**Background**

Car body plants and the builders of their welding lines need a floor-mounted six-axis industrial robot arm for spot welding and heavy part handling. They buy in series, put many arms side by side and run them for three shifts. The plants already have the control cabinet with its 200 V servo amplifiers.

**Goals**

- Carry 210 kg at a reach of 2,655 mm, measured from the base axis to the wrist centre.
- Hold load moments of 1,200 N m about the fourth and fifth axes and 700 N m about the sixth.
- Turn at 95, 90, 95, 120, 120 and 190°/s, counted from the floor up.
- Cover a whole turn at the base, with a mechanical end to the travel, and bend the wrist 110° each way.
- Return to a taught point within ±0.3 mm.
- Let the plant replace a worn tool face without opening the wrist's grease room.

**Constraints**

- Volume: 4,000 arms a year.
- Mass: at most 1,400 kg, for existing floors and lifting gear.
- Floor plate: eight M20 anchors at (±222, ±305) and (±305, ±222) mm from the base axis.
- Tool face: ISO 9409-1-125-6-M10.
- Air at 6 bar must be available at the elbow.
- Surroundings: weld spatter, dust and splashed water. The wrist must meet IP67 and the rest IP54.
- Cost: the arm without its cabinet should leave the works for under 20,000 dollars.
- The maker is a robot works with machining, gear cutting, painting and assembly. It has regular suppliers for plastics, forgings, looms, welded frames, castings in several metals, sheet work, extrusions, springs, rubber, sintered parts, electronics, bearings, reducers and servo motors.

## Design

## What 210 kg asks of the shoulder and elbow

The load weighs 2,060 N. The worst pose has the arm stretched forward and the elbow-to-wrist line level.

- **Reach:** 312 + 1,075 × sin 76° + √(1,280² + 225²) = 2,655 mm. These are the shoulder offset, the lower arm at its forward limit, and the forearm with its elbow offset.
- **J3:** 2,060 N × 1.30 m + 1,200 N m = 3,880 N m. The forearm and wrist add an estimated 1,300, so about 5,200 N m.
- **J2:** 2,060 N × 2.34 m + 1,200 N m = 6,030 N m. The arm's own weight adds an estimated 4,700, so about 10,700 N m.

J2 needs twice as much as J3. That decides the layout.

## Choices that fix the layout

| Question | Option | At the brief's limits | Result |
|---|---|---|---|
| Shoulder load | J2 motor alone | 10,700 / (261 × 0.85) = 48 N m at the motor; the J1 and J3 motor gives 30 | A third motor size; rejected on cost |
| | Counterweight | 5,000 N m at 0.6 m needs 850 kg | Breaks the 1,400 kg limit |
| | Spring balancer | 22.2 kN × 0.227 m = 5,000 N m | Chosen |
| Wrist motors | At the wrist | 3 × 14 kg × 9.81 × 1.3 m = 540 N m more; J3 then needs 5,740 and has 5,600 | Rejected |
| | On the elbow | Close to the J3 axis | Chosen, at the price of three nested shafts |
| J1 end stop | Fixed | A 30 mm dog and a 30 mm striker at radius 320 take about 11° | No whole turn |
| | Swinging | Yields 36° each way | Chosen |

## The balancer

Two nested springs press between the can's front plate and a disc on the rod, so the rod pulls. Its pin sits 230 mm from J2. With the arm upright, pin, J2 and trunnion are almost in line, so the 12.1 kN there gives hardly any torque. The pull grows as the arm leans forward, and its lever rises to nearly the full 230 mm. J2 is left with about 5,700 N m. The springs are wound in opposite hands.

## Six drives from two motors

J1 to J3 share a 30 N m, 4,000 rpm motor, and J4 to J6 a 12 N m, 3,000 rpm one. All have spring-applied brakes. Bought two-stage cycloidal reducers also contain the main bearings.

| Axis | Needed, N m | Motor × ratio × efficiency, N m | Reducer's peak, N m | Top speed, °/s |
|---|---|---|---|---|
| J1 | acceleration only | 30 × 188 × 0.80 = 4,500 | 11,000 | 128 |
| J2 | 5,700 | 30 × 261 × 0.85 = 6,650 | 14,000 | 92 |
| J3 | 5,200 | 30 × 220 × 0.85 = 5,600 | 11,000 | 109 |
| J4 | 1,250 | 12 × 143 × 0.77 = 1,320 | 3,300 | 126 |
| J5 | 1,250 | 12 × 150 × 0.75 = 1,350 | 3,000 | 120 |
| J6 | 700 | 12 × 94 × 0.71 = 800 | 1,700 | 191 |

J4 and J5 include about 50 N m for the wrist's own weight. The suppliers must still confirm the main bearings for the tilting moments.

The J4 shaft drives its reducer directly. Its motor turns it through 23 and 76 teeth, as 22 and 77 would give only 119°/s of the 120 asked. The J5 shaft turns a mitre pair. The J6 shaft turns a mitre pair, three spur gears down the side of the tilt housing, and a second mitre pair. All the mitre gears are stock items, which serves the cost aim. The J6 shaft is 17 mm thick and turns at 2,500 rpm, so a bronze guide steadies it near mid-span.

## The stop at the base

A dog on the turret pushes the stop over until its heel lands on the wall of a pocket in the base. J1's peak puts 11,000 / 0.327 m = 34 kN on the striker. Even at its full length, the striker's 68 mm lever against the heel's 60 mm gives at most 39 kN on the heel, or 65 MPa on its 40 × 15 mm face.

## Iron below the elbow, aluminium beyond

Weight beyond the elbow loads both J2 and J3, so those castings are aluminium. The turret and lower arm are ductile iron, which is stiffer and cheaper. The forearm tube is 146 mm outside with an 11 mm wall. Near its root the stress at rest is (1,880 + 1,200 + 750) N m / 147 cm³ = 26 MPa.

| Pieces | Material | Process and what it asks |
|---|---|---|
| Base | cast iron | Sand cast, milled; 2° draft, 4 mm stock |
| Turret, lower arm, balancer can, front plate, spring disc, J1 stop | ductile iron | Sand cast, machined; chills or risers at heavy places |
| Elbow and tilt housings | aluminium A356, T6 | Sand cast in core packs, milled |
| Forearm, wrist body, two wrist covers | aluminium A356, T6 except the gear cover | Gravity die cast; 2.5 mm stock |
| Gears, J5 and J6 input shafts, J6 stub | 16MnCr5 | Turned, toothed, carburised, ground |
| Long shafts, couplings, J5 stub, cross shafts, balancer rod and pins | 42CrMo4 | Turned, the pins from forgings; splines hobbed or broached |
| Tool flange, adapter, rod eye | steel C45 | Forged, machined |
| Cable tube, bearing cartridges | steel C45 | Turned |
| Springs | spring steel | Hot-coiled, peened, preset |
| Rod and shaft guides; tube liner; magnet holders | phosphor bronze; acetal; brass | Turned |
| Panel, guard, brackets, covers | sheet steel | Laser-cut, bent where needed |
| Cable clamps, tie bridges | sheet steel | Stamped; 8,000 and 16,000 a year pay for a die each |
| Encoder caps | PBT-GF30 | Moulded; 24,000 a year |
| Gaskets | rubber NBR | Die-cut |

## Cables through three moving joints

The harness rises through the J1 tube, inside a liner of 82 mm bore. J1 twists 335 mm of it by 180° each way, or 540° a metre. The power cores therefore lie loose, and the encoder lines are separate screened pairs. The harness then loops across the shoulder and the elbow between clamps. An 8 mm air hose ends at a union on the elbow. Nothing electric passes the wrist.

## Building and service

The order is base, J1 reducer, centre gear, turret, J2 reducer and lower arm. The balancer is closed under a press. Once it hangs on its trunnions, a jack on three M10 threads pushes the rod out to its pin, and the end cap follows. The elbow comes next, then the forearm with its shafts, and the wrist. The harness is laid through the base's open rear before the panel closes it.

The tool bolts to an adapter that repeats the ISO face. Six screws release it, and the flange that closes the wrist stays on.

## Check against the brief

| Target | Verdict |
|---|---|
| 210 kg at 2,655 mm | Reach met. Holding torque isn't shown: J3 gives 5,600 N m against 5,200, 8% in hand on an estimated arm weight. That weight must be summed from the model; J3's speed leaves room for a higher ratio |
| Wrist moments | J6 met: 800 N m against 700. J5 gives 1,350 against 1,250 and J4 1,320. That is 8 and 6% in hand on estimated losses and wrist weight, to be tested under load |
| Speeds | J1 to J4 met by motor speed; J4 reaches 3,000 × 6 / 143 = 126°/s against 120. J5 and J6 met alone, but lose 1 to 2% when the other wrist axes turn too; the buyer must say if that will do. Full speed under full load is to be tested |
| Whole turn; wrist bend | Both angles met: ±180° and ±125°. The mechanical end of the turn, about 2° beyond, is missed until its stop has a buffer |
| ±0.3 mm | To be tested; no encoder sits on the output side |
| Tool face replaceable | Met |
| Three shifts | Missed: the cable loops at J2 and J3 are too tight. The life of springs, reducers and bearings has yet to be worked out |
| Mass | 1,240 kg is specified against 1,400; the pieces' weights aren't summed yet |
| Anchors, ISO face, 200 V, air | Met: eight 24 mm holes at the brief's places, six M10 on a 125 mm circle, 200 V motors, an 8 mm hose to the elbow |
| IP67 and IP54 | To be tested on wrist and arm, where O-rings, lip seals and gaskets close the joints. IP54 is missed at the base: its room, with fuse and splices, is open 8 mm above the floor. It needs a bottom plate, a panel gasket and a seal at the cable tube's mouth. That the outer sleeves withstand spatter isn't shown; their material must be chosen for it |
| Under 20,000 dollars | Not costed, which needs quotes before release; two motor types, stock mitre gears and iron castings serve it |

Weak spots, with what they need:

- Lifting the full load at full reach and 90°/s takes 5,700 × 1.57 / 0.85 = 10.5 kW from a 5.5 kW motor. J3 needs about 10 kW from the same motor, and each wrist axis 3.3 to 3.5 kW from 2.7. That is short-time duty. The motors' torque curves and their heating over a work cycle must be checked for it before release, then tested; where they fall short, a larger motor is needed.
- The harness loops at J2 and J3 flex as on radii of about 87 and 62 mm, where 135 is advised, so three shifts are missed. They need loops long enough for 135 mm, which take more room beside the arm. The loops' lengths and holds have to be worked out so that they catch on nothing in any pose, nor on the next arm, and their life must be tested.
- On bare metal the J5 carrier's screws would hold 9 × 38 kN × 0.15 × 0.064 m = 3,280 N m by friction, against a peak of 3,000. That is too little for a joint that carries the load, so a diamond-coated friction shim, 0.1 mm thick, lies in it. At a friction of 0.30, to be confirmed on this aluminium, it holds 6,560 N m. The J4 carrier's joint would hold 12 × 24 kN × 0.15 × 0.084 m = 3,630 N m against 3,300, and has a shim too, for 7,260 N m. Both shims keep clear of the O-rings in these faces, which are squeezed by 15% instead of 20.
- The J1 stop has no buffer and is replaced after a hit. The load alone, its centre 1,200 N m / 2,060 N = 0.58 m beyond the wrist's, can bring ½ × 210 kg × (5.4 m/s)² = 3.1 kJ, which the 34 kN leaves out. At that force throughout, stopping the load alone takes 3.1 kJ / 34 kN = 91 mm, or 16° at the striker. The stop needs a buffer, sized and hit-tested for the loaded arm at 95°/s, and a longer lever and dog, which give it more room past 180° than the present 2°, so that the whole turn stays free. The buffer's force and stroke, and the shapes of lever and dog, have yet to be worked out.
- The last 12° of J3 are free only when the lower arm is off its rear limit, as the elbow would hit the balancer. The controller must bar that corner.

To the buyer: the model that follows still has the short cable loops, the stop without a buffer and the open base. I won't release the arm until all three are put right.

design.py (build123d, millimetres) builds the pieces and their assembly, and ends with product, the parts list, where each made piece names the folder of its shop programs. Part 1 of 5:

FILE: design.py
"""R-2000iB/210F: six-axis arm, 210 kg payload, 2,655 mm reach, in its transport pose.

The robot faces -x and J1 is the z axis. "Near" is its left side (-y), where the lower arm runs; "far" is its right side.
"""
import math
from collections import namedtuple
from functools import cache
from itertools import groupby

from build123d import *


# ---- Skeleton
SHOULDER_X, SHOULDER_Z = -312, 670
ARM_LENGTH, ELBOW_OFFSET, FOREARM_LENGTH, FLANGE_OFFSET = 1075, 225, 1280, 235
ARM_LEAN = 60  # J2 leans back from upright

# ---- Shop standards
DRAFT, CORE_DRAFT = 2, 0.5  # from a pattern, and from a metal core box
STOCK, DIE_STOCK = 4, 2.5  # machining stock on sand and gravity die castings
FINE_SLIP, SLIP, LARGE_SLIP = 0.01, 0.04, 0.15  # comes off every spigot and hub seat; the fine one where two bearings must line up
PRESS, SEAT, SMALL_SEAT = 0.03, 0.01, 0.005  # interference under a gear that is shrunk on, and at the turning ring of a ball bearing (k5)
# All ball bearings have C3 play and one tight ring. The other is a push fit at nominal size (J6), and goes into aluminium with the housing warmed to 80 C.
# Where both rings turn, between the forearm's shafts, both are tight, and together take up less than the bearing's play.
HOUSING = 0.01  # comes off a seat in aluminium (K6), which widens as it warms
CUP = 0.06  # a drawn cup is this much larger than its seat
SQUEEZED, GROOVE = 0.8, 1.35  # a seal's fitted height, and the width of an O-ring's groove, as shares of its thickness
GASKET = 1
BACKLASH = 0.12
PITCH = {3: 0.5, 4: 0.7, 5: 0.8, 6: 1, 8: 1.25, 10: 1.5, 12: 1.75, 16: 2, 20: 2.5}
CLEARANCE = {3: 3.4, 4: 4.5, 5: 5.5, 6: 6.6, 8: 9, 10: 11, 12: 13.5, 16: 17.5, 20: 24}
HEAD = {3: 5.5, 4: 7, 5: 8.5, 6: 10, 8: 13, 10: 16, 12: 18, 16: 24, 20: 30}  # ISO 4762
SOCKET = {3: 2.5, 4: 3, 5: 4, 6: 5, 8: 6, 10: 8, 12: 10, 16: 14, 20: 17}
COUNTERBORE = {5: 9.5, 6: 11, 8: 14, 10: 17.5, 12: 20, 16: 26}
WASHER = {8: (16, 1.6), 12: (24, 2.5)}  # hardened and captive, ISO 10644
DOWEL_D, DOWEL_LENGTH, DOWEL_PLAY = 8, 24, 2  # ISO 8734, half in a carrier and half in a slot, along which it has this play
CENTRE = [(0, 0)]


def polar(radius, angle):
    return radius * math.cos(math.radians(angle)), radius * math.sin(math.radians(angle))


def ring(radius, count, start=0):
    return [polar(radius, start + 360 * k / count) for k in range(count)]


def groups(radius, each, pitch):
    """Three groups of holes, one on each post of a reducer's carrier, between its cranks."""
    return [polar(radius, post + pitch * (k - (each - 1) / 2)) for post in (60, 180, 300) for k in range(each)]


def grid(xs, ys):
    return [(x, y) for x in xs for y in ys]


def spun(spots, angle):
    return [polar(math.hypot(x, y), math.degrees(math.atan2(y, x)) + angle) for x, y in spots]


def shifted(spots, x, y=0):
    return [(x + dx, y + dy) for dx, dy in spots]


# Work planes, named by the way they look
def up(x=0, y=0, z=0):
    return Plane((x, y, z), (1, 0, 0), (0, 0, 1))


def down(x=0, y=0, z=0):
    return Plane((x, y, z), (1, 0, 0), (0, 0, -1))


def near(x=0, y=0, z=0):
    return Plane((x, y, z), (1, 0, 0), (0, -1, 0))


def far(x=0, y=0, z=0):
    return Plane((x, y, z), (1, 0, 0), (0, 1, 0))


def back(x=0, y=0, z=0):
    return Plane((x, y, z), (0, 1, 0), (1, 0, 0))


def front(x=0, y=0, z=0):
    return Plane((x, y, z), (0, 0, 1), (-1, 0, 0))


def on(plane, x=0, y=0, z=0, turn=0):
    return Plane(plane.location * Pos(x, y, z) * Rot(0, 0, turn))


# ---- Gears, keys and bearings
Gear = namedtuple("Gear", "module teeth")
Key = namedtuple("Key", "width height length seat")  # DIN 6885 A; seat: depth in the shaft
J1_PINION, J1_WHEEL = Gear(2.5, 29), Gear(2.5, 115)
J4_PINION, J4_WHEEL = Gear(2, 23), Gear(2, 76)
WRIST_PINION, WRIST_WHEEL = Gear(2, 45), Gear(2, 54)  # J5 and J6
CROSS_GEAR = Gear(2, 30)
LARGE_BEVEL, SMALL_BEVEL = Gear(2.5, 28), Gear(2.5, 20)
J5_SPLINE, J6_SPLINE = Gear(1, 36), Gear(0.7, 19)  # involute, centred on their tips
KEY_10, KEY_8, KEY_6, KEY_5, KEY_4 = Key(10, 8, 50, 5), Key(8, 7, 32, 4), Key(6, 6, 14, 3.5), Key(5, 5, 16, 3), Key(4, 4, 16, 2.5)
BEARINGS = {6001: (12, 28, 8), 6002: (15, 32, 9), 6010: (50, 80, 16), 6012: (60, 95, 18), 6302: (15, 42, 13), 6802: (15, 24, 5), 6805: (25, 37, 7),
            6807: (35, 47, 7), 6816: (80, 100, 10), 6820: (100, 125, 13), 6902: (15, 28, 7)}
SEALED_BEARINGS = (6802, 6807)  # their lips close the gaps between the forearm's three shafts
Clip = namedtuple("Clip", "thickness groove width band lug hole", defaults=(0, 0))  # width: of the groove; band and lug: heights over its floor
BORE_CLIPS = {24: Clip(1, 24.7, 1.1, 1.75), 28: Clip(1.2, 28.7, 1.3, 2.3), 47: Clip(1.5, 48.2, 1.6, 2.3), 95: Clip(2, 97, 2.15, 3.4)}  # snap rings SB, without lugs
CIRCLIPS = {15: Clip(1, 14.3, 1.1, 2.2, 3.6, 1.7), 35: Clip(1.5, 33, 1.6, 3.9, 5.6, 2.5), 50: Clip(2, 47, 2.15, 5.1, 6.9, 2.5),
            60: Clip(2, 57, 2.15, 5.8, 7.4, 2.5), 100: Clip(2, 98, 2.15, 3.4)}  # DIN 471, and the largest a snap ring SW

# ---- Cycloidal reducers; z runs from the carrier's output face toward the spur gears
Reducer = namedtuple("Reducer", "carrier_d body_d flange_d spigot_d start flange length case_m case_spots case_hole "
                                "carrier_m carrier_spots carrier_hole bore pilot sun planet face pins throw seal_d seats dowel plugs",
                     defaults=[()] * 3)  # plugs: angle and z on the case, and the radius and z at which the way opens inside
J1 = Reducer(400, 470, 536, 436, 8, (57, 75), 100, 12, ring(252, 24), "tapped", 16, groups(166, 4, 10), "sunk",
             116, None, Gear(2.5, 60), Gear(2.5, 48), 14, 58, 2.2, 380)
J2 = Reducer(290, 330, 390, 330, 10, (103, 133), 150, 12, ring(180, 24, 7.5), "clear", 12, groups(120, 10, 10.9), "tapped",
             44, (190, 8), Gear(1.5, 17), Gear(1.5, 85), 15, 52, 2.2, 210)
J3 = Reducer(274, 304, 350, 304, 10, (45, 73), 128, 12, ring(163, 24, 7.5), "clear", 12, groups(120, 10, 10.9), "tapped",
             44, (190, 8), Gear(1.5, 17), Gear(1.5, 81), 15, 46, 2, 210)
J4 = Reducer(188, 236, 240, 204, -12, (-8, 100), 106, 8, ring(110, 16), "sunk", 8, groups(84, 4, 20), "tapped",
             62, (100, 5), Gear(1.5, 37), Gear(1.5, 39), 12, 40, 1.4, 145, [(66, 5, 7)], [polar(84, 60)], [(a, 4, 98, 14) for a in (78.75, 101.25)])
J5 = Reducer(164, 190, 238, 190, 4, (65, 77), 88, 8, ring(109, 12, 15), "clear", 10, groups(64, 3, 16.5), "sunk",
             37, (100, 5), Gear(1.25, 17), Gear(1.25, 53), 10, 40, 1.2, 145, [(66, 5, 9)], [polar(62, 92)])
J6 = Reducer(152, 176, 212, 176, 2, (25, 49), 50, 10, ring(97, 8, 22.5), "clear", 8, groups(60, 3, 15), "tapped",
             29, (96, 3), Gear(1.5, 17), Gear(1.5, 33), 8, 40, 1.1, 102, [(32, 3, 13.5), (42, 37, 50)], (), [(-49.5, 35, 75, 30)])
GEAR_GAP = 1.5  # between a carrier and its spur gears

# ---- Servo motors; z runs from the flange's face toward the encoder
Motor = namedtuple("Motor", "square flange corner length pilot bolt_r bolt_m shaft_d shaft key kg")
MAIN_MOTOR = Motor(174, 18, 89, 245, 114.3, 100, 12, 35, 79, KEY_10, 29)
WRIST_MOTOR = Motor(130, 14, 65, 210, 110, 72.5, 8, 24, 50, KEY_8, 14)
SHAFT_SHOULDER, PILOT_DEPTH = 8, 5
CAP_D, CAP_HEIGHT, CAP_WALL, CAP_SPOTS = 88, 38, 2.5, ring(53, 4, 45)
# A brass holder centres the encoder's magnet on the rotor's stub and keeps it 3 off the steel. The sensor hangs under the board, 0.9 over the magnet,
# and its die gets 44 mT cold and 40 at 100 C, of the 35 to 70 that it needs; z runs from the motor's rear face
ROTOR_STUB_D, ROTOR_STUB, MAGNET_D, MAGNET_T, MAGNET_Z = 12, 3.5, 8, 3, 6.5
BOARD_D, BOARD_Z, BOARD_T, BOARD_SPOTS = 72, 11.5, 1.6, ring(30, 3, 60)
ENCODER_MOUTH = (52, 0, BOARD_Z + 10)  # M12 socket, IEC 61076-2-101
M12_X, M12_POST_D, M12_POSTS = 29, 1.6, [(-3, -6), (-3, 6)]  # its place on the board, and its solder posts
POWER_RISE, POWER_SIDE, POWER_BACK = 19, 22, 62  # angled M23 socket, whose mouth looks toward the flange

# ---- Base
FOOT, FOOT_HEIGHT, FOOT_PAD = 340, 45, 175  # half width; the corner pads start this far from the middle
BASE_PARTING, BASE_EDGE, BASE_TOP, J1_SEAT, BASE_SIDE, BASE_WALL = 8, 160, 205, 200, 334, 13
BOX_X, BOX_Y, BOX_TOP = 425, 272, 186
ANCHOR_SPOTS = grid((-222, 222), (-305, 305)) + grid((-305, 305), (-222, 222))
EYE_SPOTS = grid((-290, 290), (-295, 295))
BASE_FIXTURE = grid((-255, 255), (-255, 255))
TUBE_D, TUBE_BORE, CENTRE_GEAR_Z = 100, 88, (302, 358)
TUBE_Z, J1_WHEEL_SEAT = (168, 380), (140, 320)  # the seat's diameter and shoulder
STOP_X, STRIKER_X, STOP_POST = 380, 312, 70  # the J1 stop swings about its post; the turret's dog meets the head of its striker screw
# Its heel lands flat on either wall of a pocket in the base. J1's peak torque puts 34 kN on the striker and 39 kN, or 65 MPa, on the heel
STOP_SWING, HEEL_REACH, HEEL_WIDTH, HEEL_DEPTH, HEEL_POCKET_R = 36, (40, 80), 28, 15, 8
DOG_WIDTH, DOG_ROOT, DOG_R = 30, 110, 334
PANEL_Z, PANEL_W, PANEL_H, PANEL_T = 95, 510, 156, 4
PANEL_SPOTS = grid((-243, -81, 81, 243), (-68, 68))
Connector = namedtuple("Connector", "y length screws gland")  # rectangular housings, 43 wide
CONNECTORS = {"Power": Connector(-135, 120, 130, 50), "Signal": Connector(-60, 93, 103, 34)}  # sizes 24B and 16B
BATTERY_Y, BATTERY_SPOTS = 130, grid((-48, 48), (-36, 36))
BASE_PLUG = (-8, -274, 190)
BASE_SCREW_SEAT = up(274, -112, 178)
RATING_PLATE_AT, RATING_PLATE_SIZE = (-52, 80), (64, 40)  # along the near side, and up it from the parting
EARTH_AT, EARTH_SPOTS = (363, -205, PANEL_Z), [(0, 0), (0, -32)]  # one screw for the protective earth and one for the screens
BASE_BRIDGE = (*polar(190, 60), 152)

# ---- Turret
RIM_R, RIM_BOTTOM, RIM_TOP, DECK_TOP = 280, 256, 292, 384
J1_FLANGE = J1_SEAT + J1.flange[1]
POCKET_SPOTS = [J1.case_spots[k] for k in range(16, 21)]  # in wide pockets under the cheek
NEAR_RIM_SPOTS, FAR_RIM_SPOTS = J1.case_spots[15:] + J1.case_spots[:1], [J1.case_spots[k] for k in (2, 4, 5, 7, 8, 9, 10)]
J1_MOTOR_AT = (*polar(J1_PINION.module * (J1_PINION.teeth + J1_WHEEL.teeth) / 2, 66.5), 417)
J1_PAD_FAR = 97  # from that motor to the far flank of its pad, which walls in the well of a case screw
CHEEK_Y, WALL_Y = (-336, -304), (36, 58)
CARRIER_Y = -195  # output faces of the J2 and J3 reducers
MOTOR_GAP = 125  # from a reducer's end to its motor's flange
J2_RING_Y, J2_RING_R = -100, 240
J2_MOTOR_Y, J3_MOTOR_Y = CARRIER_Y + J2.length + MOTOR_GAP, CARRIER_Y + J3.length + MOTOR_GAP
GUARD_AT, GUARD_SPOTS = (-120, -354, 458), [(0, -26), (0, 26)]
BRIDGES = [(-26, -110, 80), (-66, 100, 115)]  # on the deck: x, y and the heading of the cable
BRIDGE_SPOTS, BRIDGE_HEIGHT = [(-34, 0), (34, 0)], 30

# ---- Balancer; z runs from the trunnions toward the rod eye
TRUNNION = (297, -135, 655)
CRANK = 230  # from J2 to the rod's pin, square to the arm
CAN_D, CAN_BORE, CAN_REAR, CAN_MOUTH, CAN_FRONT = 292, 270, -242, 295, 323
CAN_BOSS, PIN_SEAT = 155, 203  # from the can's axis to its bosses, and to the pins' flanges
CAN_FEET, CAN_FOOT = [(-95, y, -62) for y in (-70, 70)], 62  # roots and height of the feet on which the loose can rests
CAN_SPOTS, END_CAP_SPOTS, PIN_SPOTS, GUIDE_SPOTS = ring(137, 12, 15), ring(62, 4, 45), ring(36, 4, 45), ring(43, 4, 45)
ROD_D, ROD_THREAD, EYE_LENGTH, ROD_LENGTH = 50, 27, 95, 579  # lengths from the pin's centre
GUIDE_SEAT, SPRING_SEAT, DISC_T = 255, 289, 16
# Off the robot the disc's hub rests on a seat in the can, 2 past the working stroke, with the rod's end still 2 short of the end cap
DISC_SEAT, DISC_HUB_D, DISC_HUB = CAN_REAR + 10, 106, 14
# The springs are wound in opposite hands. Together they pull with 12.1 kN when the arm is upright, and with 22.2 kN (5,000 N m) at full reach.
# Over that stroke the corrected shear in each runs from 410 to 750 MPa.
SPRINGS = {"outer": (23, 250, 8.5, 755), "inner": (18, 195, 11, 750)}  # wire, outside, active coils, free length
EYE_R, EYE_WIDTH = 42, 44
ROD_PIN_AT = Vector(SHOULDER_X + polar(CRANK, -ARM_LEAN)[0], TRUNNION[1], SHOULDER_Z + polar(CRANK, -ARM_LEAN)[1])
PIN_DISTANCE = (ROD_PIN_AT - Vector(TRUNNION)).length

# ---- Lower arm; x runs from J2 to J3, z toward the near side
ARM_FACE, ARM_PARTING, ARM_INNER, ARM_FLOOR = 285, 215, 188, 262
ARM_OUTLINE = [(0, 0, 192), (305, -268, -212), (615, -856, -800), (ARM_LENGTH, 0, 168), (700, -1308, 1500)]  # circles that it wraps
ARM_BELLY = [(-260, ARM_INNER), (205, ARM_INNER, 60), (300, 112, 150), (740, 156, 200), (812, ARM_INNER, 80), (1320, ARM_INNER)]
J2_CLOCK = 30  # of the J2 carrier against the arm
ARM_SCREW_SEAT = ARM_FLOOR - 13
CHANNEL_Y, COVER_X, COVER_Z, CLAMP_Z = 70, 483, 300, 275
COVER_SIZE, COVER_SPOTS = (244, 154), grid((-102, 102), (-64, 64))
CLAMPS = [(260, 72, 0), (820, 56, -12)]  # x, y, turn
CLAMP_SPOTS, BUNDLE_D = [(0, -46), (0, 46)], 46
ARM_BOSSES = [(-26, 169), (-171, 3), (374, 172), (374, -36), (630, 172), (630, -36), (876, 152), (876, -54)]
ARM_PADS = [(318, 121, 0), (318, 17, 0), (774, 119, -12), (751, 15, -12)]
ARM_PLUGS = [(73, 0), (ARM_LENGTH + 73, 0)]
TAB_FOOT_T, TAB_SPOTS = 20, [polar(179, a) for a in (-10, 8, 20)]
TAB_FOOT = on(up(ARM_LENGTH, 0, ARM_PARTING + TAB_FOOT_T), turn=-22.5)  # the J3 index tab and its foot are cast on, which leaves J3 its whole range
LUG_Z = (157.5, 226)  # of the lug that carries the balancer's pin
HUB_GROOVE = (80, 220)  # lightens the J2 hub from angle to angle; under the beam and the lug the hub is solid

# ---- Elbow housing, about J3
GEARBOX_FRONT, GEARBOX_REAR = -261, -129
J3_RING_Y, J3_RING_R = -180, 200
J3_DOG, J3_DOG_R = (109, 145), 226  # a sector on the ring, from angle to angle, that meets two lugs behind the lower arm
J3_RANGE, OVERTRAVEL = (-15, 230), 3
J3_LUG_HEIGHT = 46
J3_LUGS = [(on(down(ARM_LENGTH, 0, ARM_INNER + 16), turn=90 - ARM_LEAN - angle), side)  # each lug's seat, and the side of it on which the lug stands
           for angle, side in ((J3_DOG[1] - J3_RANGE[0] + OVERTRAVEL, 1), (J3_DOG[0] - J3_RANGE[1] - OVERTRAVEL, -1))]
MOTOR_RADIUS = WRIST_PINION.module * (WRIST_PINION.teeth + WRIST_WHEEL.teeth) / 2
WRIST_MOTOR_SPOTS = {"J4": polar(MOTOR_RADIUS, 47), "J5": polar(MOTOR_RADIUS, 133), "J6": polar(MOTOR_RADIUS, -38)}  # y, z about the forearm
BRACKET_AT, BRACKET_SPOTS = (-234, -142, 272), [(24, 26), (24, 62)]
ELBOW_BRIDGE = (-209, 75, 86)
ELBOW_RIBS, ELBOW_RIB_T = (-72, -4), 22  # y of their near faces
OUTLET_AT, OUTLET_SPOTS = (-254, 112, 110), [(-12, 0), (12, 0)]  # bracket of the air outlet
APRON_AT, APRON_SPOTS = (-249, -155, 112), [(0, -13), (0, 13)]

# ---- Forearm; z runs forward from its flange, x points up
FOREARM_END, FOREARM_D, FOREARM_SPIGOT = 683, 146, 180
FOREARM_FLANGE_D, FOREARM_FLANGE_T, FOREARM_SPOTS = 260, 15, ring(117, 12, 15)
FOREARM_BOSSES = (159, 334, 506)
FOREARM_PILOT, FOREARM_BEARINGS, FOREARM_SEALS = 6, (3, 590), (22, 578)  # the rear bearing is located, the front one floats
SHAFT_SEAL = (65, 90, 10)
J4_FACE = FOREARM_END + J4.flange[1]
WRIST_CENTRE = FOREARM_LENGTH + GEARBOX_FRONT
WHEEL_Z = {"J4": (-52, -34, FOREARM_BEARINGS[0]), "J5": (-79, -62, -54), "J6": (-105, -88, -81)}  # rear face, end of teeth, end of nose
SHAFT_END = {"J4": -58, "J5": -84, "J6": -109}  # at the rear

# ---- Wrist, about its centre
NECK_END = WRIST_CENTRE - J4_FACE
NECK_FLANGE_T, NECK_BEARINGS = 14, (131, 225)
SHIM_T, SHIMS = 0.1, {"J4": (152, 186), "J5": (101, 142)}  # friction shims between the wrist and two carriers: bore and outside, clear of the O-rings
WRIST_SPIGOT, END_FLOAT = 4.5, 0.2  # the spigots keep off the floors of the carriers' recesses, which take the bevels' thrust from the bearings
J5_FACE, BOSS_Y, CHEEK_FACE = -71, 74, 108
CROSS_PITCH = CROSS_GEAR.module * CROSS_GEAR.teeth
CARTRIDGE_START, CARTRIDGE_D, CARTRIDGE_SPOTS = 38, 56, ring(33, 4, 45)
CROSS_GEAR_Y = (110, 126)
GEAR_COVER_SPOTS = grid((-47, 47), (-48, 152)) + grid((-52.5, 52.5), (60,))
TOOL_FLANGE_T, ADAPTER_T, ADAPTER_TURN = 16, 20, 45
J6_FACE = -(FLANGE_OFFSET - TOOL_FLANGE_T)
TILT_BOTTOM = J6_FACE + J6.flange[1]
TOOL_D, TOOL_RECESS, TOOL_SPOTS, TOOL_PIN = 160, 80, ring(62.5, 6, 30), [(62.5, 0)]  # ISO 9409-1-125-6-M10

SHEET, BEND_R = 3, 3


# ======================================================================== Sketches and features

def outline(corners):
    """A face through corners (x, y), or (x, y, radius) where they are rounded."""
    stretches = []
    for before, corner, after in zip(corners[-1:] + corners[:-1], corners, corners[1:] + corners[:1]):
        here = Vector(*corner[:2])
        if len(corner) < 3 or not corner[2]:
            stretches.append([here])
            continue
        a, b = (Vector(*before[:2]) - here).normalized(), (Vector(*after[:2]) - here).normalized()
        half = math.radians(a.get_angle(b)) / 2
        leg, bulge = corner[2] / math.tan(half), corner[2] / math.sin(half) - corner[2]
        stretches.append([here + a * leg, here + (a + b).normalized() * bulge, here + b * leg])
    return closed(stretches)


def wrapped(circles):
    """A face whose edge wraps circles (x, y, radius) anticlockwise, like a belt; a negative radius makes a hollow."""
    normals = [math.degrees(math.atan2(b[1] - a[1], b[0] - a[0]) - math.acos((a[2] - b[2]) / math.dist(a[:2], b[:2])))
               for a, b in zip(circles, circles[1:] + circles[:1])]
    stretches = []
    for (x, y, r), first, last in zip(circles, normals[-1:] + normals[:-1], normals):
        swing = (last - first) % 360 if r > 0 else -((first - last) % 360)
        stretches.append([Vector(x, y) + Vector(*polar(r, first + swing * k / 2)) for k in range(3)])
    return closed(stretches)


def closed(stretches):
    edges = []
    for this, following in zip(stretches, stretches[1:] + stretches[:1]):
        if len(this) == 3:
            edges.append(Edge.make_three_point_arc(*this))
        if (following[0] - this[-1]).length > 1e-6:
            edges.append(Edge.make_line(this[-1], following[0]))
    sketch = Face(Wire(edges))
    return sketch if sketch.normal_at().Z > 0 else closed([s[::-1] for s in stretches[::-1]])


def oblong(x0, y0, x1, y1, radius=0):
    return outline([(x0, y0, radius), (x1, y0, radius), (x1, y1, radius), (x0, y1, radius)])


def centred(width, height, radius=0):
    return oblong(-width / 2, -height / 2, width / 2, height / 2, radius)


def slab(plane, sketch, height, taper=DRAFT, edge=0, mode=Mode.ADD):
    """A sketch raised from a plane with draft, its far edge rounded."""
    with BuildPart() as feature:
        extrude(sketch, height, taper=taper)
        if edge:
            fillet(feature.faces().sort_by(Axis.Z)[-1].edges(), edge)
    add(feature.part.moved(plane.location), mode=mode)


def prism(plane, sketch, height, mode=Mode.ADD):
    extrude(sketch.moved(plane.location), height, dir=plane.z_dir, mode=mode)


def lathe(plane, profile, mode=Mode.ADD, spots=CENTRE):
    """A profile (r, z[, corner radius]) revolved about a plane's normal, at each spot."""
    with BuildPart() as feature:
        revolve(outline(profile).moved(Plane.XZ.location), Axis.Z)
    add([feature.part.moved(plane.location * Pos(x, y)) for x, y in spots], mode=mode)


def boss(plane, d, height, spots=CENTRE, edge=2, mode=Mode.ADD):
    lathe(plane, [(0, 0), (d / 2, 0), (d / 2 - height * math.tan(math.radians(DRAFT)), height, edge), (0, height)], mode, spots)


def sleeve(plane, d, z0, z1, bore=0, mode=Mode.ADD, spots=CENTRE):
    lathe(plane, [(bore / 2, z0), (d / 2, z0), (d / 2, z1), (bore / 2, z1)], mode, spots)


def hollowed(skin, *rooms):
    with BuildPart() as casting:
        add(skin)
        for room in rooms:
            add(room, mode=Mode.SUBTRACT)
    return casting.part


# Machined features. Each lies on the finished face, whose normal points at the tool; "over" is the metal that stands above that face.
Pad = namedtuple("Pad", "name plane width height radius over", defaults=(10, STOCK + 1))
Round = namedtuple("Round", "name plane d depth cored over lead", defaults=(0, 0, 0))  # a lead-in chamfer marks a fit
Spigot = namedtuple("Spigot", "name plane d height out")  # the face is cleared as far as the diameter "out"
BackFace = namedtuple("BackFace", "name plane r0 r1 depth width")  # behind a flange, cut from the side
Groove = namedtuple("Groove", "name plane bore d depth width")  # in a bore, from that depth on
Drill = namedtuple("Drill", "name plane spots d depth over", defaults=(0,))
Sink = namedtuple("Sink", "name plane spots d over")
Ream = namedtuple("Ream", "name plane spots d depth over", defaults=(0,))
Tap = namedtuple("Tap", "name plane spots d depth over pitch pilot", defaults=(0, None, None))
Slot = namedtuple("Slot", "name plane length width depth")
Pocket = namedtuple("Pocket", "name plane spots radius depth")  # its wall wraps a circle at each spot


def pilot_hole(tap):
    """Diameter and depth of the hole that is drilled for a thread."""
    pitch = tap.pitch or PITCH[tap.d]
    return round(tap.d - pitch + 0.01, 1), tap.pilot or tap.depth + 2 * pitch


def machine(cuts):
    for cut in cuts:
        match cut:
            case Pad():
                prism(cut.plane, centred(cut.width, cut.height, cut.radius), cut.over, Mode.SUBTRACT)
            case Slot():
                prism(on(cut.plane, z=-cut.depth), centred(cut.length, cut.width, cut.width / 2), cut.depth + 1, Mode.SUBTRACT)
            case Pocket():
                prism(on(cut.plane, z=-cut.depth), wrapped([(x, y, cut.radius) for x, y in cut.spots]), cut.depth + 1, Mode.SUBTRACT)
            case Round():
                r = cut.d / 2
                mouth = [(r, -cut.lead), (r + cut.lead, 0), (0, 0)] if cut.lead else [(r, cut.over), (0, cut.over)]
                lathe(cut.plane, [(0, -cut.depth), (r, -cut.depth), *mouth], Mode.SUBTRACT)
            case Spigot():
                r, top = cut.d / 2, cut.height
                lathe(cut.plane, [(r, 0), (cut.out / 2, 0), (cut.out / 2, top), (r - 0.5, top), (r, top - 0.5)], Mode.SUBTRACT)
            case BackFace():
                sleeve(cut.plane, 2 * cut.r1 + 2, -cut.depth - cut.width, -cut.depth, 2 * cut.r0, Mode.SUBTRACT)
            case Groove():
                sleeve(cut.plane, cut.d, -cut.depth - cut.width, -cut.depth, mode=Mode.SUBTRACT)
            case Drill() | Ream():
                sleeve(cut.plane, cut.d, -cut.depth, cut.over, mode=Mode.SUBTRACT, spots=cut.spots)
            case Sink():
                sleeve(cut.plane, cut.d, 0, cut.over, mode=Mode.SUBTRACT, spots=cut.spots)
            case Tap():
                d, depth = pilot_hole(cut)
                profile = [(0, -depth), (d / 2, -depth), (d / 2, -cut.depth), (cut.d / 2, -cut.depth), (cut.d / 2, cut.over), (0, cut.over)]
                lathe(cut.plane, profile, Mode.SUBTRACT, cut.spots)


def machined(blank, cuts):
    with BuildPart() as piece:
        add(blank)
        machine(cuts)
    return piece.part


def screw_holes(name, plane, spots, m, depth, sunk):
    """Clearance holes under counterbores; the plane is where the heads bear."""
    return [Sink(f"{name} counterbores", plane, spots, COUNTERBORE[m], sunk), Drill(f"{name} holes", plane, spots, CLEARANCE[m], depth, sunk)]


def motor_spots(motor):
    return ring(motor.bolt_r, 4, 45)


def motor_seat(name, plane, motor, depth):
    return [Round(f"{name} motor pilot", plane, motor.pilot, depth, motor.pilot - 2 * STOCK - 8, lead=1),
            Tap(f"{name} motor screws", plane, motor_spots(motor), motor.bolt_m, math.ceil(1.6 * motor.bolt_m))]


def grease_port(name, plane, spots, length, over=2):
    return [Sink(f"{name} seat", plane, spots, 18, over), Tap(name, plane, spots, 10, 12, pitch=1, pilot=length)]


# ======================================================================== Base

def cross(reach, half, web, rear):
    """The base's plan: four arms, with a diagonal web in each corner."""
    quarter = [(reach, -half, 12), (reach, half, 12), (web, half, 25), (half, web, 25)]
    corners = [(*spun([c[:2]], turn)[0], c[2]) for turn in (0, 90, 180, 270) for c in quarter]
    return outline([(rear, -half), (rear, half), *corners[2:]])


BRIDGE_SEATS = [*[on(up(x, y, DECK_TOP), turn=heading) for x, y, heading in BRIDGES], down(*BASE_BRIDGE), on(down(*ELBOW_BRIDGE), turn=90)]


@cache
def base_room():
    with BuildPart() as room:
        for half, heights in ((up(z=BASE_PARTING), (134, 150)), (down(z=BASE_PARTING), (40, 40))):
            slab(half, cross(328 - BASE_WALL, FOOT_PAD - BASE_WALL, 228, 380), heights[0], edge=10)
            slab(half, oblong(356, BASE_WALL - BOX_Y, BOX_X - 15, BOX_Y - BASE_WALL, 14), heights[1], 1.2, 8)
        lathe(up(), [(0, 120), (268, 120), (268, 144, 10), (232, 168, 20), (192, 168, 8), (182, 160, 8), (150, 160, 8), (134, 184, 8), (72, 184, 8), (62, 166, 4),
              (44, 166, 4), (44, 240), (0, 240)])
        slab(on(BRIDGE_SEATS[2], z=-20), centred(96, 34, 8), 22, edge=2, mode=Mode.SUBTRACT)
        boss(on(back(*EARTH_AT), z=-8), 26, 8, EARTH_SPOTS, mode=Mode.SUBTRACT)
        slab(back(372, 0, PANEL_Z), centred(460, 116, 16), 70, 1)
        prism(up(z=BASE_PARTING), oblong(BOX_X, -BOX_Y - 20, BOX_X + 50, BOX_Y + 20), BOX_TOP)
    return room.part


@cache
def base_skin():
    with BuildPart() as skin:
        slab(up(z=BASE_PARTING), cross(BASE_SIDE, FOOT_PAD + 4, 245, 380), BASE_TOP + STOCK - BASE_PARTING)
        lathe(up(), [(0, 0), (480, 0), (480, BASE_EDGE - 6), (312, BASE_EDGE, 40), (246, BASE_TOP - 8, 8), (244, BASE_TOP + STOCK),
                     (J1.carrier_d / 2 - STOCK, BASE_TOP + STOCK), (J1.carrier_d / 2 - STOCK - 2, J1_SEAT + STOCK), (0, J1_SEAT + STOCK)], Mode.INTERSECT)
        for turn in (0, 90, 180, 270):
            foot = [(FOOT_PAD - 5, FOOT_PAD - 5), (FOOT, FOOT_PAD - 5, 6), (FOOT, FOOT - 28, 8), (FOOT - 28, FOOT, 8), (FOOT_PAD - 5, FOOT, 6)]
            slab(on(up(z=BASE_PARTING), turn=turn), outline(foot), FOOT_HEIGHT + 2 - BASE_PARTING, edge=4)
            slab(on(down(z=BASE_PARTING), turn=turn), outline(foot), BASE_PARTING + STOCK)
        # band along the foot of the front and of both sides, and the hollow round the grease boss
        for turn in (90, 180, 270):
            slab(on(up(z=BASE_PARTING), turn=turn), oblong(BASE_SIDE - 10, -FOOT_PAD, FOOT - 2, FOOT_PAD), FOOT_HEIGHT + 4 - BASE_PARTING, edge=3)
        slab(down(BASE_PLUG[0], -312, BASE_EDGE + 39), centred(106, 104, 24), 40, 8, 4, Mode.SUBTRACT)
        # connector box, seat of the J1 stop, front pad, grease boss, and pads for fork pockets
        slab(up(z=BASE_PARTING), oblong(338, -BOX_Y, BOX_X + 10, BOX_Y, 14), BOX_TOP - 11, 1.2, 8)
        slab(up(z=BASE_PARTING), oblong(330, 1 - BOX_Y, 356, BOX_Y - 1), FOOT_HEIGHT - 2 - BASE_PARTING)
        seat = [(418, 168, 8), (326, 168, 20), (304, 142, 20), (300, 84, 20), (280, 56, 14)]
        slab(up(z=150), outline(seat + [(x, -y, r) for x, y, r in seat[::-1]]), BOX_TOP + STOCK - 150, edge=3)
        boss(on(BASE_SCREW_SEAT, z=-16), 26, 16, edge=1)
        slab(up(z=140), oblong(-324, -150, -278, 150, 10), 36, edge=4)
        slab(up(BASE_PLUG[0], BASE_PLUG[1] + 25, 150), centred(40, 52, 6), 54, edge=3)
        slab(up(-160, -324, BASE_PARTING), centred(42, 28, 5), 150, 1.2, 2)
        slab(up(376, -BOX_Y + 6, BASE_PARTING), centred(44, 22, 5), 142, 1.2, 2)
    return skin.part


@cache
def base_casting():
    return hollowed(base_skin(), base_room())


def heel_sweep():
    """Centres of the corners of the fan that the stop's heel sweeps."""
    side, inner, outer = HEEL_WIDTH / 2 - HEEL_POCKET_R, HEEL_REACH[0] - 1, HEEL_REACH[1] + 1
    half = [polar(outer, STOP_SWING / 3), *spun([(outer, side), (inner, side)], STOP_SWING)]
    return half + [(x, -y) for x, y in half[::-1]]


def socket_spots(c):
    return grid((-16, 16), (-c.screws / 2, c.screws / 2))


BASE_CUTS = [
    *[Pad("foot", down(x, y), 180, 180, 8) for x, y in BASE_FIXTURE],
    Pad("tie bridge seat", BRIDGE_SEATS[2], 104, 40, 10, 3),
    Tap("tie bridge screws", BRIDGE_SEATS[2], BRIDGE_SPOTS, 6, 11),
    Round("J1 carrier face", up(z=J1_SEAT), J1.carrier_d - 14, 0, 88, STOCK + 1),
    Round("top face", up(z=BASE_TOP), 500, 0, J1.carrier_d - 14, STOCK + 1),
    Round("J1 carrier seat", up(z=BASE_TOP), J1.carrier_d, BASE_TOP - J1_SEAT, J1.carrier_d - 14, lead=1),
    Round("cable tube seat", up(z=J1_SEAT), TUBE_D, 35, 88, lead=1),
    Pad("stop seat", up(350, 0, BOX_TOP), 146, 342, 8),
    Drill("top fixture holes", up(z=BASE_TOP), ring(220, 6), 8, 42, STOCK),  # outside the carrier's O-ring
    Tap("J1 carrier screws", up(z=J1_SEAT), J1.carrier_spots, 16, 27, pilot=30),
    Pocket("heel pocket", on(up(STOP_X, 0, BOX_TOP), turn=180), heel_sweep(), HEEL_POCKET_R, HEEL_DEPTH + 1),
    Tap("stop post", up(STOP_X, 0, BOX_TOP), CENTRE, 20, 50),
    Sink("anchor and eye bolt seats", up(z=FOOT_HEIGHT), ANCHOR_SPOTS + EYE_SPOTS, 42, 2),
    Drill("anchor holes", up(z=FOOT_HEIGHT), ANCHOR_SPOTS, CLEARANCE[20], FOOT_HEIGHT + 1),
    Drill("fixture holes", up(z=FOOT_HEIGHT), BASE_FIXTURE, 8, FOOT_HEIGHT + 1, 2),
    Tap("eye bolts", up(z=FOOT_HEIGHT), EYE_SPOTS, 20, 34, pilot=FOOT_HEIGHT + 1),
    Tap("panel screws", back(BOX_X, 0, PANEL_Z), PANEL_SPOTS, 6, 10.5, pilot=12),
    Drill("reliefs for the tips of the power socket's screws", back(BOX_X, CONNECTORS["Power"].y, PANEL_Z), socket_spots(CONNECTORS["Power"]), 6, 4),
    Tap("fork pocket threads", near(-160, -336, 105), [(0, -33), (0, 33)], 10, 14, 2),
    Tap("fork pocket threads", near(376, -BOX_Y - 3, 98), [(0, -30), (0, 30)], 10, 12, 2),
    Tap("J1 grease outlet", near(*BASE_PLUG), CENTRE, 10, 10, pitch=1, pilot=100),
    Drill("J1 grease way", up(BASE_PLUG[0], -180, J1_SEAT), CENTRE, 9, 12),
    Slot("grease channel from the carrier bore", on(up(BASE_PLUG[0], -118, J1_SEAT), turn=90), 130, 8, 4),
    Tap("earth screws", back(*EARTH_AT), EARTH_SPOTS, 6, 12),
    Tap("equipment thread", BASE_SCREW_SEAT, CENTRE, 10, 14),
]


def make_base():
    return machined(base_casting(), BASE_CUTS)


# ======================================================================== Turret

SHOULDER = far(SHOULDER_X, 0, SHOULDER_Z)
CHEEK_EDGE, CHEEK_EDGE_SPOTS = back(227, sum(CHEEK_Y) / 2, 414), [(0, -20), (0, 20)]
J2_PLUG = up(SHOULDER_X, -33, SHOULDER_Z + 211)


@cache
def turret_room():
    """The J1 gear room, which opens downward, and upward at the cable tube and the motor."""
    with BuildPart() as room:
        lathe(up(), [(0, 215), (271, 215), (271, J1_FLANGE - STOCK), (214, J1_FLANGE - STOCK), (214, 302), (206, 306), (204, 320),
                     (199, 325), (157, 328), (153, 332), (152, 360), (148, 364), (53, 366), (53, 420), (0, 420)])
        lathe(up(*J1_MOTOR_AT), [(0, -109), (69, -109), (74, -104), (74, -30), (49, -16), (49, 40), (0, 40)])
        sleeve(up(), 600, 303, 402, 464, Mode.SUBTRACT)  # leaves a wall before the case screws under the motor
    return room.part


@cache
def turret_skin():
    x, _, z = TRUNNION
    with BuildPart() as skin:
        lathe(up(), [(0, RIM_BOTTOM), (RIM_R, RIM_BOTTOM), (RIM_R, RIM_TOP - 3, 8), (241.5, RIM_TOP + 2.5), (238, RIM_TOP + 6), (234, 343, 20),
                     (179, 347.5), (173.5, 353), (171, DECK_TOP - 6), (165, DECK_TOP), (0, DECK_TOP)])
        # lip under the rim, with the J1 index tab
        slab(down(z=RIM_BOTTOM + 4), outline([*[polar(RIM_R - 1, a) for a in range(87, 42, -4)], polar(240, 43), polar(240, 87)]), 15)
        slab(down(z=RIM_BOTTOM + 3), outline([polar(260, 58), (*polar(357, 56), 5), (*polar(357, 51), 5), polar(260, 44)]), 10)
        # dog that swings the J1 stop to its end, two degrees past either limit
        dog = [(-271.5, 226), (-271.5, RIM_TOP - 16), (-262, RIM_TOP - 10), (3 - RIM_R, RIM_TOP - 6), (-DOG_R, 246, 6), (-DOG_R, 226, 3)]
        slab(near(y=DOG_WIDTH / 2), outline(dog), DOG_WIDTH, 1)
        with BuildPart():  # its root spreads along the rim
            prism(near(y=DOG_ROOT / 2), outline(dog), DOG_ROOT)
            flare = [(-262, DOG_ROOT / 2), (8 - DOG_R, DOG_WIDTH / 2 - 1), (8 - DOG_R, 1 - DOG_WIDTH / 2), (-262, -DOG_ROOT / 2)]
            slab(up(z=244), outline(flare), 50, mode=Mode.INTERSECT)
        # deck, the block under it, and the near cheek with its pads
        slab(up(z=RIM_TOP - 8), outline([(-150, -222, 8), (-55, -270, 200), (55, -270, 200), (150, -222, 8), (150, -150), (-150, -150)]), 46, CORE_DRAFT)
        slab(near(y=-60), oblong(-152, 322, 222, 356, 8), 260, CORE_DRAFT)
        cheek = [(-152, 322, 8), (224, 322, 10), (226, 470, 90), (406, 764, 56), (-101, 521, 40), (-138, 508, 14), (-138, 384, 12), (-178, 378, 8), (-178, 346, 8)]
        slab(near(y=CHEEK_Y[1]), outline(cheek), CHEEK_Y[1] - CHEEK_Y[0], edge=5)
        prism(up(z=400), outline([(-160, -330), (-40, -296), (-160, -296)]), 200, Mode.SUBTRACT)  # the harness passes here
        cheek_face = near(y=CHEEK_Y[0] + 8)
        for pad in ((-152, 326, -64, 354), (136, 326, 222, 354), (-76, 418, -46, 490), (192, 418, 220, 490), (36, 486, 130, 538)):
            slab(cheek_face, oblong(*pad, 7), 12)
        slab(cheek_face, oblong(-136, 414, -102, 502, 8), 26 + STOCK)
        boss(far(x, CHEEK_Y[0] - 1, z), 156, 3, edge=1.5, mode=Mode.SUBTRACT)  # relief round the trunnion's boss
        boss(on(cheek_face, x, z, -26), 106, 36 + STOCK, edge=0)
        boss(on(CHEEK_EDGE, z=-8), 21, 8, CHEEK_EDGE_SPOTS, 0)
        slab(near(y=WALL_Y[0] + 5), oblong(196, 330, 221, 438, 8), 355, CORE_DRAFT)
        # far wall, from the nose under the shoulder to the far trunnion
        wall = [(-455, 470, 10), (-345, 392, 20), (-255, 290), (222, 290), (226, 455, 80), (362, 590, 60), (362, 720, 60), (290, 790, 60),
                (-40, 790, 300), (-250, 845, 60), (-455, 740, 60)]
        slab(far(y=WALL_Y[0]), outline([(c[0], -c[1], *c[2:]) for c in wall]), WALL_Y[1] - WALL_Y[0], edge=6)
        boss(far(x, WALL_Y[0] - 6, z), 108, 38 + STOCK, edge=0)
        prism(near(y=WALL_Y[1] + 5), oblong(-112, DECK_TOP, 66, 505, 22), 35, Mode.SUBTRACT)  # cable window
        sleeve(far(x, 0, z), 42, -350, 80, mode=Mode.SUBTRACT)
        # cup of the J2 reducer, with its motor pad
        lathe(SHOULDER, [(0, J2_RING_Y), (J2_RING_R - 2, J2_RING_Y), (J2_RING_R, J2_RING_Y + 2), (J2_RING_R + 1, -72),
                         (208, -52, 20), (204, -12, 30), (140, 32), (128, J2_MOTOR_Y + STOCK), (0, J2_MOTOR_Y + STOCK)])
        slab(on(near(SHOULDER_X, -72, SHOULDER_Z), turn=96), oblong(225, -32, 249, 32, 6), 27, edge=3)
        boss(on(J2_PLUG, z=-12), 24, 12, edge=0)
        # ribs that carry the cup, and the nose that stops J2 five degrees past its forward limit
        keel = [(-524, 452, 6), (-365, 388, 10), (-358, 356, 8), (-292, 326, 20), (-262, 284), (-222, 284), (-222, 336), (-335, 376, 10), (-342, 406, 10),
                (-500, 472)]
        slab(near(y=WALL_Y[0] + 8), outline(keel), 144, CORE_DRAFT, 4)
        slab(near(y=WALL_Y[0] + 8), outline([(-363, 395, 7), (-365, 375, 7), (-146, 328), (-146, 350)]), 194, CORE_DRAFT, 4)
        slab(near(y=WALL_Y[0] + 8), outline([(-300, 455), (-262, 340), (-238, 340), (-274, 455)]), 132, CORE_DRAFT, 4)
        # buttress that meets the boss of the balancer's pin, past J2's rear limit
        face = [(SHOULDER_X + u, SHOULDER_Z + v, 5) for u, v in spun([(CRANK + 28, -46), (CRANK - 14, -46)], -ARM_LEAN - OVERTRAVEL)]
        slab(near(y=-73), outline([(-292, 450, 8), (-316, 376, 6), (-232, 358, 6), *face]), 111, CORE_DRAFT, 3)
        prism(near(y=22), outline([(-335, 330), (-304, 360, 10), (-246, 338, 10), (-246, 297, 6), (-300, 297)]), 96, Mode.SUBTRACT)
        nose = [(-486, 524), (-530, 486, 8), (-520, 452, 8), (-420, 412), (-400, 450)]
        slab(near(y=-45), outline(nose), 105, CORE_DRAFT, 4)
        boss(near(-486, -40, 468), 44, 92, edge=8, mode=Mode.SUBTRACT)
        boss(down(z=360), 42, 66, [(x, -y) for x, y in POCKET_SPOTS], 0, Mode.SUBTRACT)
        # pad of the J1 motor
        slab(up(*J1_MOTOR_AT[:2], RIM_TOP - 8), oblong(-92, -112, 92, J1_PAD_FAR, 24), J1_MOTOR_AT[2] + STOCK - RIM_TOP + 8, 1)
    return skin.part


@cache
def shoulder_room():
    seat = CARRIER_Y + J2.flange[1] - STOCK
    with BuildPart() as room:
        lathe(SHOULDER, [(0, -165), (202, -165), (198, seat), (161, seat), (159, -14, 20), (108, 40), (54, 54), (53, 130), (0, 130)])
    return room.part


@cache
def turret_casting():
    return hollowed(turret_skin(), turret_room(), shoulder_room())


def trunnion_cuts(plane):
    return [Round("trunnion face", plane, 112, 0, 42, STOCK + 1), Round("trunnion bore", plane, 50, 42, 42, lead=1), Tap("trunnion screws", plane, PIN_SPOTS, 8, 16)]


J2_SEAT = near(SHOULDER_X, CARRIER_Y + J2.flange[1], SHOULDER_Z)
WALL_FACE, WALL_FIXTURE = far(y=WALL_Y[1]), [(x, -z - 0.4 * x) for x, z in grid((20, 110, 200), (602, 646))]
DECK_FIXTURE = [(-135, -280), (115, -284), (162, -284), (-90, -288)]
TURRET_PLUG, TURRET_PLUGS = up(z=348), [polar(186, 135), polar(186, -10)]
TRUNNION_SEATS = [on(side(*TRUNNION), z=PIN_SEAT) for side in (near, far)]

TURRET_CUTS = [
    Round("J1 flange seat", down(z=J1_FLANGE), J1.flange_d + 3, 0, 428, STOCK + 1),
    Round("J1 spigot", down(z=J1_FLANGE), J1.spigot_d, 27, 428, lead=1),
    Round("cable tube seal", down(z=364), 120, 14, 106, lead=1),
    Drill("J1 case holes", down(z=J1_FLANGE), [(x, -y) for x, y in NEAR_RIM_SPOTS + FAR_RIM_SPOTS], CLEARANCE[12], RIM_TOP - J1_FLANGE + 1),
    Pad("J1 motor face", on(up(*J1_MOTOR_AT), y=3), 200, 188, 10),
    *motor_seat("J1", up(*J1_MOTOR_AT), MAIN_MOTOR, 8),
    Sink("far J1 screw seats", up(z=RIM_TOP), FAR_RIM_SPOTS, 22, 130),
    Sink("near J1 screw seats", up(z=RIM_TOP), NEAR_RIM_SPOTS, 22, 146),
    *[Tap("tie bridge screws", seat, BRIDGE_SPOTS, 6, 11) for seat in BRIDGE_SEATS[:2]],
    Round("J2 flange seat", J2_SEAT, J2.flange_d + 4, 0, 322, STOCK + 1),
    Round("J2 spigot", J2_SEAT, J2.spigot_d, 19, 320, lead=1),
    Tap("J2 case screws", J2_SEAT, J2.case_spots, 12, 23),
    Tap("threads for J2 range stops", near(SHOULDER_X, J2_RING_Y, SHOULDER_Z), [polar(218, a) for a in range(60, 196, 15)], 12, 16),
    *trunnion_cuts(TRUNNION_SEATS[0]),
    Tap("fixture threads", WALL_FACE, WALL_FIXTURE, 10, 26),
    Drill("fixture holes", up(z=356), DECK_FIXTURE, 8, 36),
    Tap("J1 grease inlets", TURRET_PLUG, TURRET_PLUGS, 10, 10, pitch=1, pilot=24),
    Tap("J2 grease inlet", J2_PLUG, CENTRE, 10, 10, pitch=1, pilot=55),
    Pad("guard seat", near(*GUARD_AT), 56, 110),
    Tap("guard screws", near(*GUARD_AT), GUARD_SPOTS, 8, 15),
    Tap("fork pocket threads", near(0, CHEEK_Y[0] - 4, 340), [(x + dx, 0) for x in (-107, 179) for dx in (-26, 0, 26)], 12, 20),
    Tap("equipment threads", near(83, CHEEK_Y[0] - 4, 513), [(-25, 0), (25, 0)], 12, 20),
    Tap("bracket threads", near(0, CHEEK_Y[0] - 4, 454), grid((-61, 206), (-20, 20)), 8, 14),
    Tap("cable stay threads", CHEEK_EDGE, CHEEK_EDGE_SPOTS, 10, 15),
    Round("J2 motor face", on(SHOULDER, z=J2_MOTOR_Y), 262, 0, 106, STOCK + 1),
    *motor_seat("J2", on(SHOULDER, z=J2_MOTOR_Y), MAIN_MOTOR, 8),
    *trunnion_cuts(TRUNNION_SEATS[1]),
]


def make_turret():
    return machined(turret_casting(), TURRET_CUTS)


# ======================================================================== Lower arm

def arm_channel(grow=0, mode=Mode.SUBTRACT):
    """The harness's channel in the outer face, with a ramp at each end."""
    ramp = [(284 - grow, 330), (284 - grow, CLAMP_Z - 3 - grow), (380, 240 - grow, 150), (640, 240 - grow, 200), (790 + grow, CLAMP_Z - 3 - grow), (790 + grow, 330)]
    with BuildPart() as channel:
        prism(near(y=CHANNEL_Y + 70), outline(ramp), 140)
        slab(down(0, CHANNEL_Y, 330), oblong(250, -39 - grow, 830, 39 + grow), 130, mode=Mode.INTERSECT)
    add(channel.part, mode=mode)


@cache
def arm_room():
    """The hollow between the hubs, and the two windows in the inner face that carry its core"""
    rows = [(125, 90, 177, 202), (190, -72, 176, 202), (225, -52, 176, 194), (320, -38, 176, 136), (500, -38, 176, 146), (700, -44, 176, 166), (790, -56, 175, 197),
            (905, -90, 166, 202),
            (965, -121, 163, 202), (1030, 70, 159, 202)]  # x, y0, y1, z0
    with BuildPart() as room:
        loft([oblong(y0, z0, y1, ARM_FACE - 13, 18).moved(back(x).location) for x, y0, y1, z0 in rows], ruled=True)
        arm_channel(12)
        for x, low, high in ((0, 190, 192), (ARM_LENGTH, 143, 176)):
            lathe(up(x), [(0, 100), (low, 100), (low, 246), (high, 300), (0, 300)], Mode.SUBTRACT)
        for x0, x1 in ((60, 335), (745, 1100)):
            prism(near(y=300), oblong(x0, 258, x1, 300, 12), 600, Mode.SUBTRACT)
        boss(down(0, CHANNEL_Y, 200), 96, 125, [(400, 0), (660, 0)])
    return room.part


@cache
def hub_rooms():
    """The hollows behind the two screw rings, and the hole of the balancer's pin"""
    top = ARM_FLOOR - 10
    start, end = [(*polar(165, angle), 12.5) for angle in HUB_GROOVE]
    with BuildPart() as rooms:
        lathe(up(), [(0, 150), (177, 150), (178, ARM_INNER), (100, ARM_INNER), (105, top, 12), (0, top)])
        slab(up(z=ARM_INNER), wrapped([start, (0, 0, 177), end, (0, 0, -152)]), top - 2 - ARM_INNER, CORE_DRAFT, 8)
        lathe(up(ARM_LENGTH), [(0, 150), (97, 150), (105, top - 6, 8), (90, top, 8), (0, top)])
        sleeve(up(0, -CRANK), 42, 120, 260)
    return rooms.solids()


@cache
def arm_skin():
    plan = wrapped(ARM_OUTLINE)
    with BuildPart() as skin:
        slab(down(z=ARM_PARTING), wrapped([(x, -y, r) for x, y, r in ARM_OUTLINE[::-1]]), 120)
        prism(near(y=300), outline([*ARM_BELLY, (1320, 60), (-260, 60)]), 600, Mode.SUBTRACT)
        flanks = [f for f in skin.faces() if abs(f.normal_at().Z) < 0.1]
        fillet([e for f in flanks for e in f.edges() if e.bounding_box().max.Z < ARM_PARTING - 1], 12)
        slab(up(z=ARM_PARTING), plan, ARM_FACE - ARM_PARTING, edge=12)
        # lug of the balancer's pin, J2 stop and J3 index tab
        lug = [(0, -CRANK, 52), (0, -120, 85)]
        slab(up(z=ARM_PARTING), wrapped(lug), LUG_Z[1] + STOCK - ARM_PARTING, edge=3)
        slab(down(z=ARM_PARTING), wrapped([(x, -y, r) for x, y, r in lug]), 22, edge=3)
        boss(down(0, -CRANK, ARM_PARTING - 5), 96, ARM_PARTING - 5 - LUG_Z[0] + STOCK, edge=3)
        stop = [(158, 170), (205, 252, 8), (240, 244, 20), (310, 170)]
        slab(down(z=ARM_PARTING), outline([(c[0], -c[1], *c[2:]) for c in stop]), 92, edge=4)
        slab(up(z=ARM_PARTING), outline(stop), 6, edge=3)
        slab(up(z=120), outline([(182, 190, 6), (272, 190, 6), (219, 238, 10)]), 76, 4, mode=Mode.SUBTRACT)
        slab(on(TAB_FOOT, z=-TAB_FOOT_T), oblong(150, -12, 246, 12, 4), 34, edge=2)
        foot = [polar(150, -18), *[(*polar(191, a), r) for a, r in ((-17, 4), (-4, 150), (12, 150), (25, 4))], polar(150, 26)]
        slab(on(TAB_FOOT, z=-TAB_FOOT_T), outline(foot), TAB_FOOT_T, edge=1.5)
        # lugs that meet the elbow's dog past each limit of J3
        for seat, side in J3_LUGS:
            slab(seat, outline([(206, 0.5 * side, 3), (229, 0.5 * side, 3), (229, -56 * side, 6), (200, -56 * side, 6)]), J3_LUG_HEIGHT, 1.2, 1.5)
        # dished recesses of the two screw rings
        for x, mouth, hub in ((0, 164, 93), (ARM_LENGTH, 154, 102)):
            lathe(up(x), [(0, ARM_FLOOR + 8), (hub - 3, ARM_FLOOR + 8, 4), (hub + 2, ARM_FLOOR, 3), (mouth - 16, ARM_FLOOR, 10), (mouth + 1, ARM_FACE + 2),
                  (0, ARM_FACE + 2)],
                  Mode.SUBTRACT)
        boss(up(z=ARM_FLOOR), 38, 11, ARM_PLUGS)
        boss(up(z=ARM_FLOOR - 4), 36, ARM_FACE - ARM_FLOOR + 9, ARM_BOSSES)
        slab(up(0, -152, ARM_FLOOR - 4), centred(30, 34, 8), 24, edge=2)
        slab(up(COVER_X, CHANNEL_Y, ARM_FACE - 4), centred(COVER_SIZE[0] + 6, COVER_SIZE[1] + 8, 18), COVER_Z - ARM_FACE + 4 + STOCK, edge=2)
        for x, y, turn in CLAMPS:
            slab(on(down(x, y, ARM_FACE + 1), turn=-turn), centred(76, 136, 16), ARM_FACE - CLAMP_Z - 2, 20, mode=Mode.SUBTRACT)
        for x, y, turn in ARM_PADS:
            slab(on(up(x, y, ARM_FACE - 10), turn=turn), centred(52, 26, 8), 14, edge=2)
        arm_channel()
        # the channel runs on, shallow, from each clamp into the recess
        for (x, y, turn), way in zip(CLAMPS, (-1, 1)):
            mouth = outline([(0, -34), (way * 190, -75), (way * 190, 75), (0, 34)])
            slab(on(down(x, y, ARM_FACE + 1), turn=-turn), mouth, ARM_FACE - CLAMP_Z + 2, 30, mode=Mode.SUBTRACT)
    return skin.part


@cache
def arm_casting():
    return hollowed(arm_skin(), arm_room(), *hub_rooms())


ARM_SPOTS = spun(J2.carrier_spots, J2_CLOCK) + [(ARM_LENGTH + x, y) for x, y in J3.carrier_spots]
ARM_FIXTURE = [(420, CHANNEL_Y + 24), (640, CHANNEL_Y - 24)]
CLAMP_SEATS = [on(up(x, y, CLAMP_Z), turn=turn) for x, y, turn in CLAMPS]
ARM_CUTS = [
    Round("J2 carrier seat", down(0, 0, ARM_INNER), J2.carrier_d, -CARRIER_Y - ARM_INNER, 198, lead=1),
    Round("J3 carrier seat", down(ARM_LENGTH, 0, ARM_INNER), J3.carrier_d, -CARRIER_Y - ARM_INNER, 198, lead=1),
    Round("lug face", down(0, -CRANK, LUG_Z[0]), 104, 0, 42, STOCK + 1),
    Round("rod pin bore", down(0, -CRANK, LUG_Z[0]), 50, LUG_Z[1] - LUG_Z[0] + STOCK + 1, 42, lead=1),
    Round("rod pin seat", up(0, -CRANK, LUG_Z[1]), 106, 0, 50, ARM_FACE - LUG_Z[1]),
    Tap("rod pin screws", up(0, -CRANK, LUG_Z[1]), PIN_SPOTS, 8, 16),
    Pad("cover seat", up(COVER_X, CHANNEL_Y, COVER_Z), 290, 200, 25),
    *[Pad("clamp seat", seat, 50, 124, 5) for seat in CLAMP_SEATS],
    *screw_holes("carrier screw", up(z=ARM_SCREW_SEAT), ARM_SPOTS, 12, ARM_SCREW_SEAT + CARRIER_Y + 1, 14),
    Tap("cover screws", up(COVER_X, CHANNEL_Y, COVER_Z), COVER_SPOTS, 6, 12),
    *[Tap("clamp screws", seat, CLAMP_SPOTS, 6, 12) for seat in CLAMP_SEATS],
    Tap("equipment threads", up(z=ARM_FACE + 5), ARM_BOSSES, 12, 16),
    Tap("equipment thread", up(0, -148, ARM_FLOOR + 20), CENTRE, 12, 16),
    *[Tap("hose clamp threads", on(up(x, y, ARM_FACE + 4), turn=turn), [(-13, 0), (13, 0)], 10, 12) for x, y, turn in ARM_PADS],
    Tap("mastering threads", TAB_FOOT, TAB_SPOTS, 10, 14),
    Tap("grease outlets", up(z=ARM_FLOOR + 11), ARM_PLUGS, 10, 10, pitch=1, pilot=23),
    Drill("fixture holes", up(z=246), ARM_FIXTURE, 8, 22),
]


def make_lower_arm():
    return machined(arm_casting(), ARM_CUTS)


# ======================================================================== Elbow housing

GEARBOX_FACE = front(GEARBOX_FRONT, 0, ELBOW_OFFSET)
MOTOR_FACE = back(GEARBOX_REAR, 0, ELBOW_OFFSET)
J3_SEAT = near(y=CARRIER_Y + J3.flange[1])
BRACKET_SEAT, OUTLET_SEAT = on(near(*BRACKET_AT), turn=-45), on(front(*OUTLET_AT), turn=90)
ELBOW_PLUG = up(-205, -70, ELBOW_OFFSET + 149)
J3_PLUG, ELBOW_DRAIN = back(94, 10), far(-180, 146, 140)


@cache
def elbow_room():
    """The room of the three wrist gear pairs"""
    with BuildPart() as room:
        lathe(GEARBOX_FACE, [(0, 64), (40, 64), (40, 36), (86, 36), (86, -110, 10), (17, -110), (13, -114), (0, -114)])
        for name, spot in WRIST_MOTOR_SPOTS.items():
            nose = [(51, -60, 10), (31, -72, 6), (30, -104, 4), (0, -104)] if name == "J4" else [(51, -90, 10), (0, -90)]
            lathe(MOTOR_FACE, [(0, 40), (51, 40), *nose], spots=[spot])
    return room.part
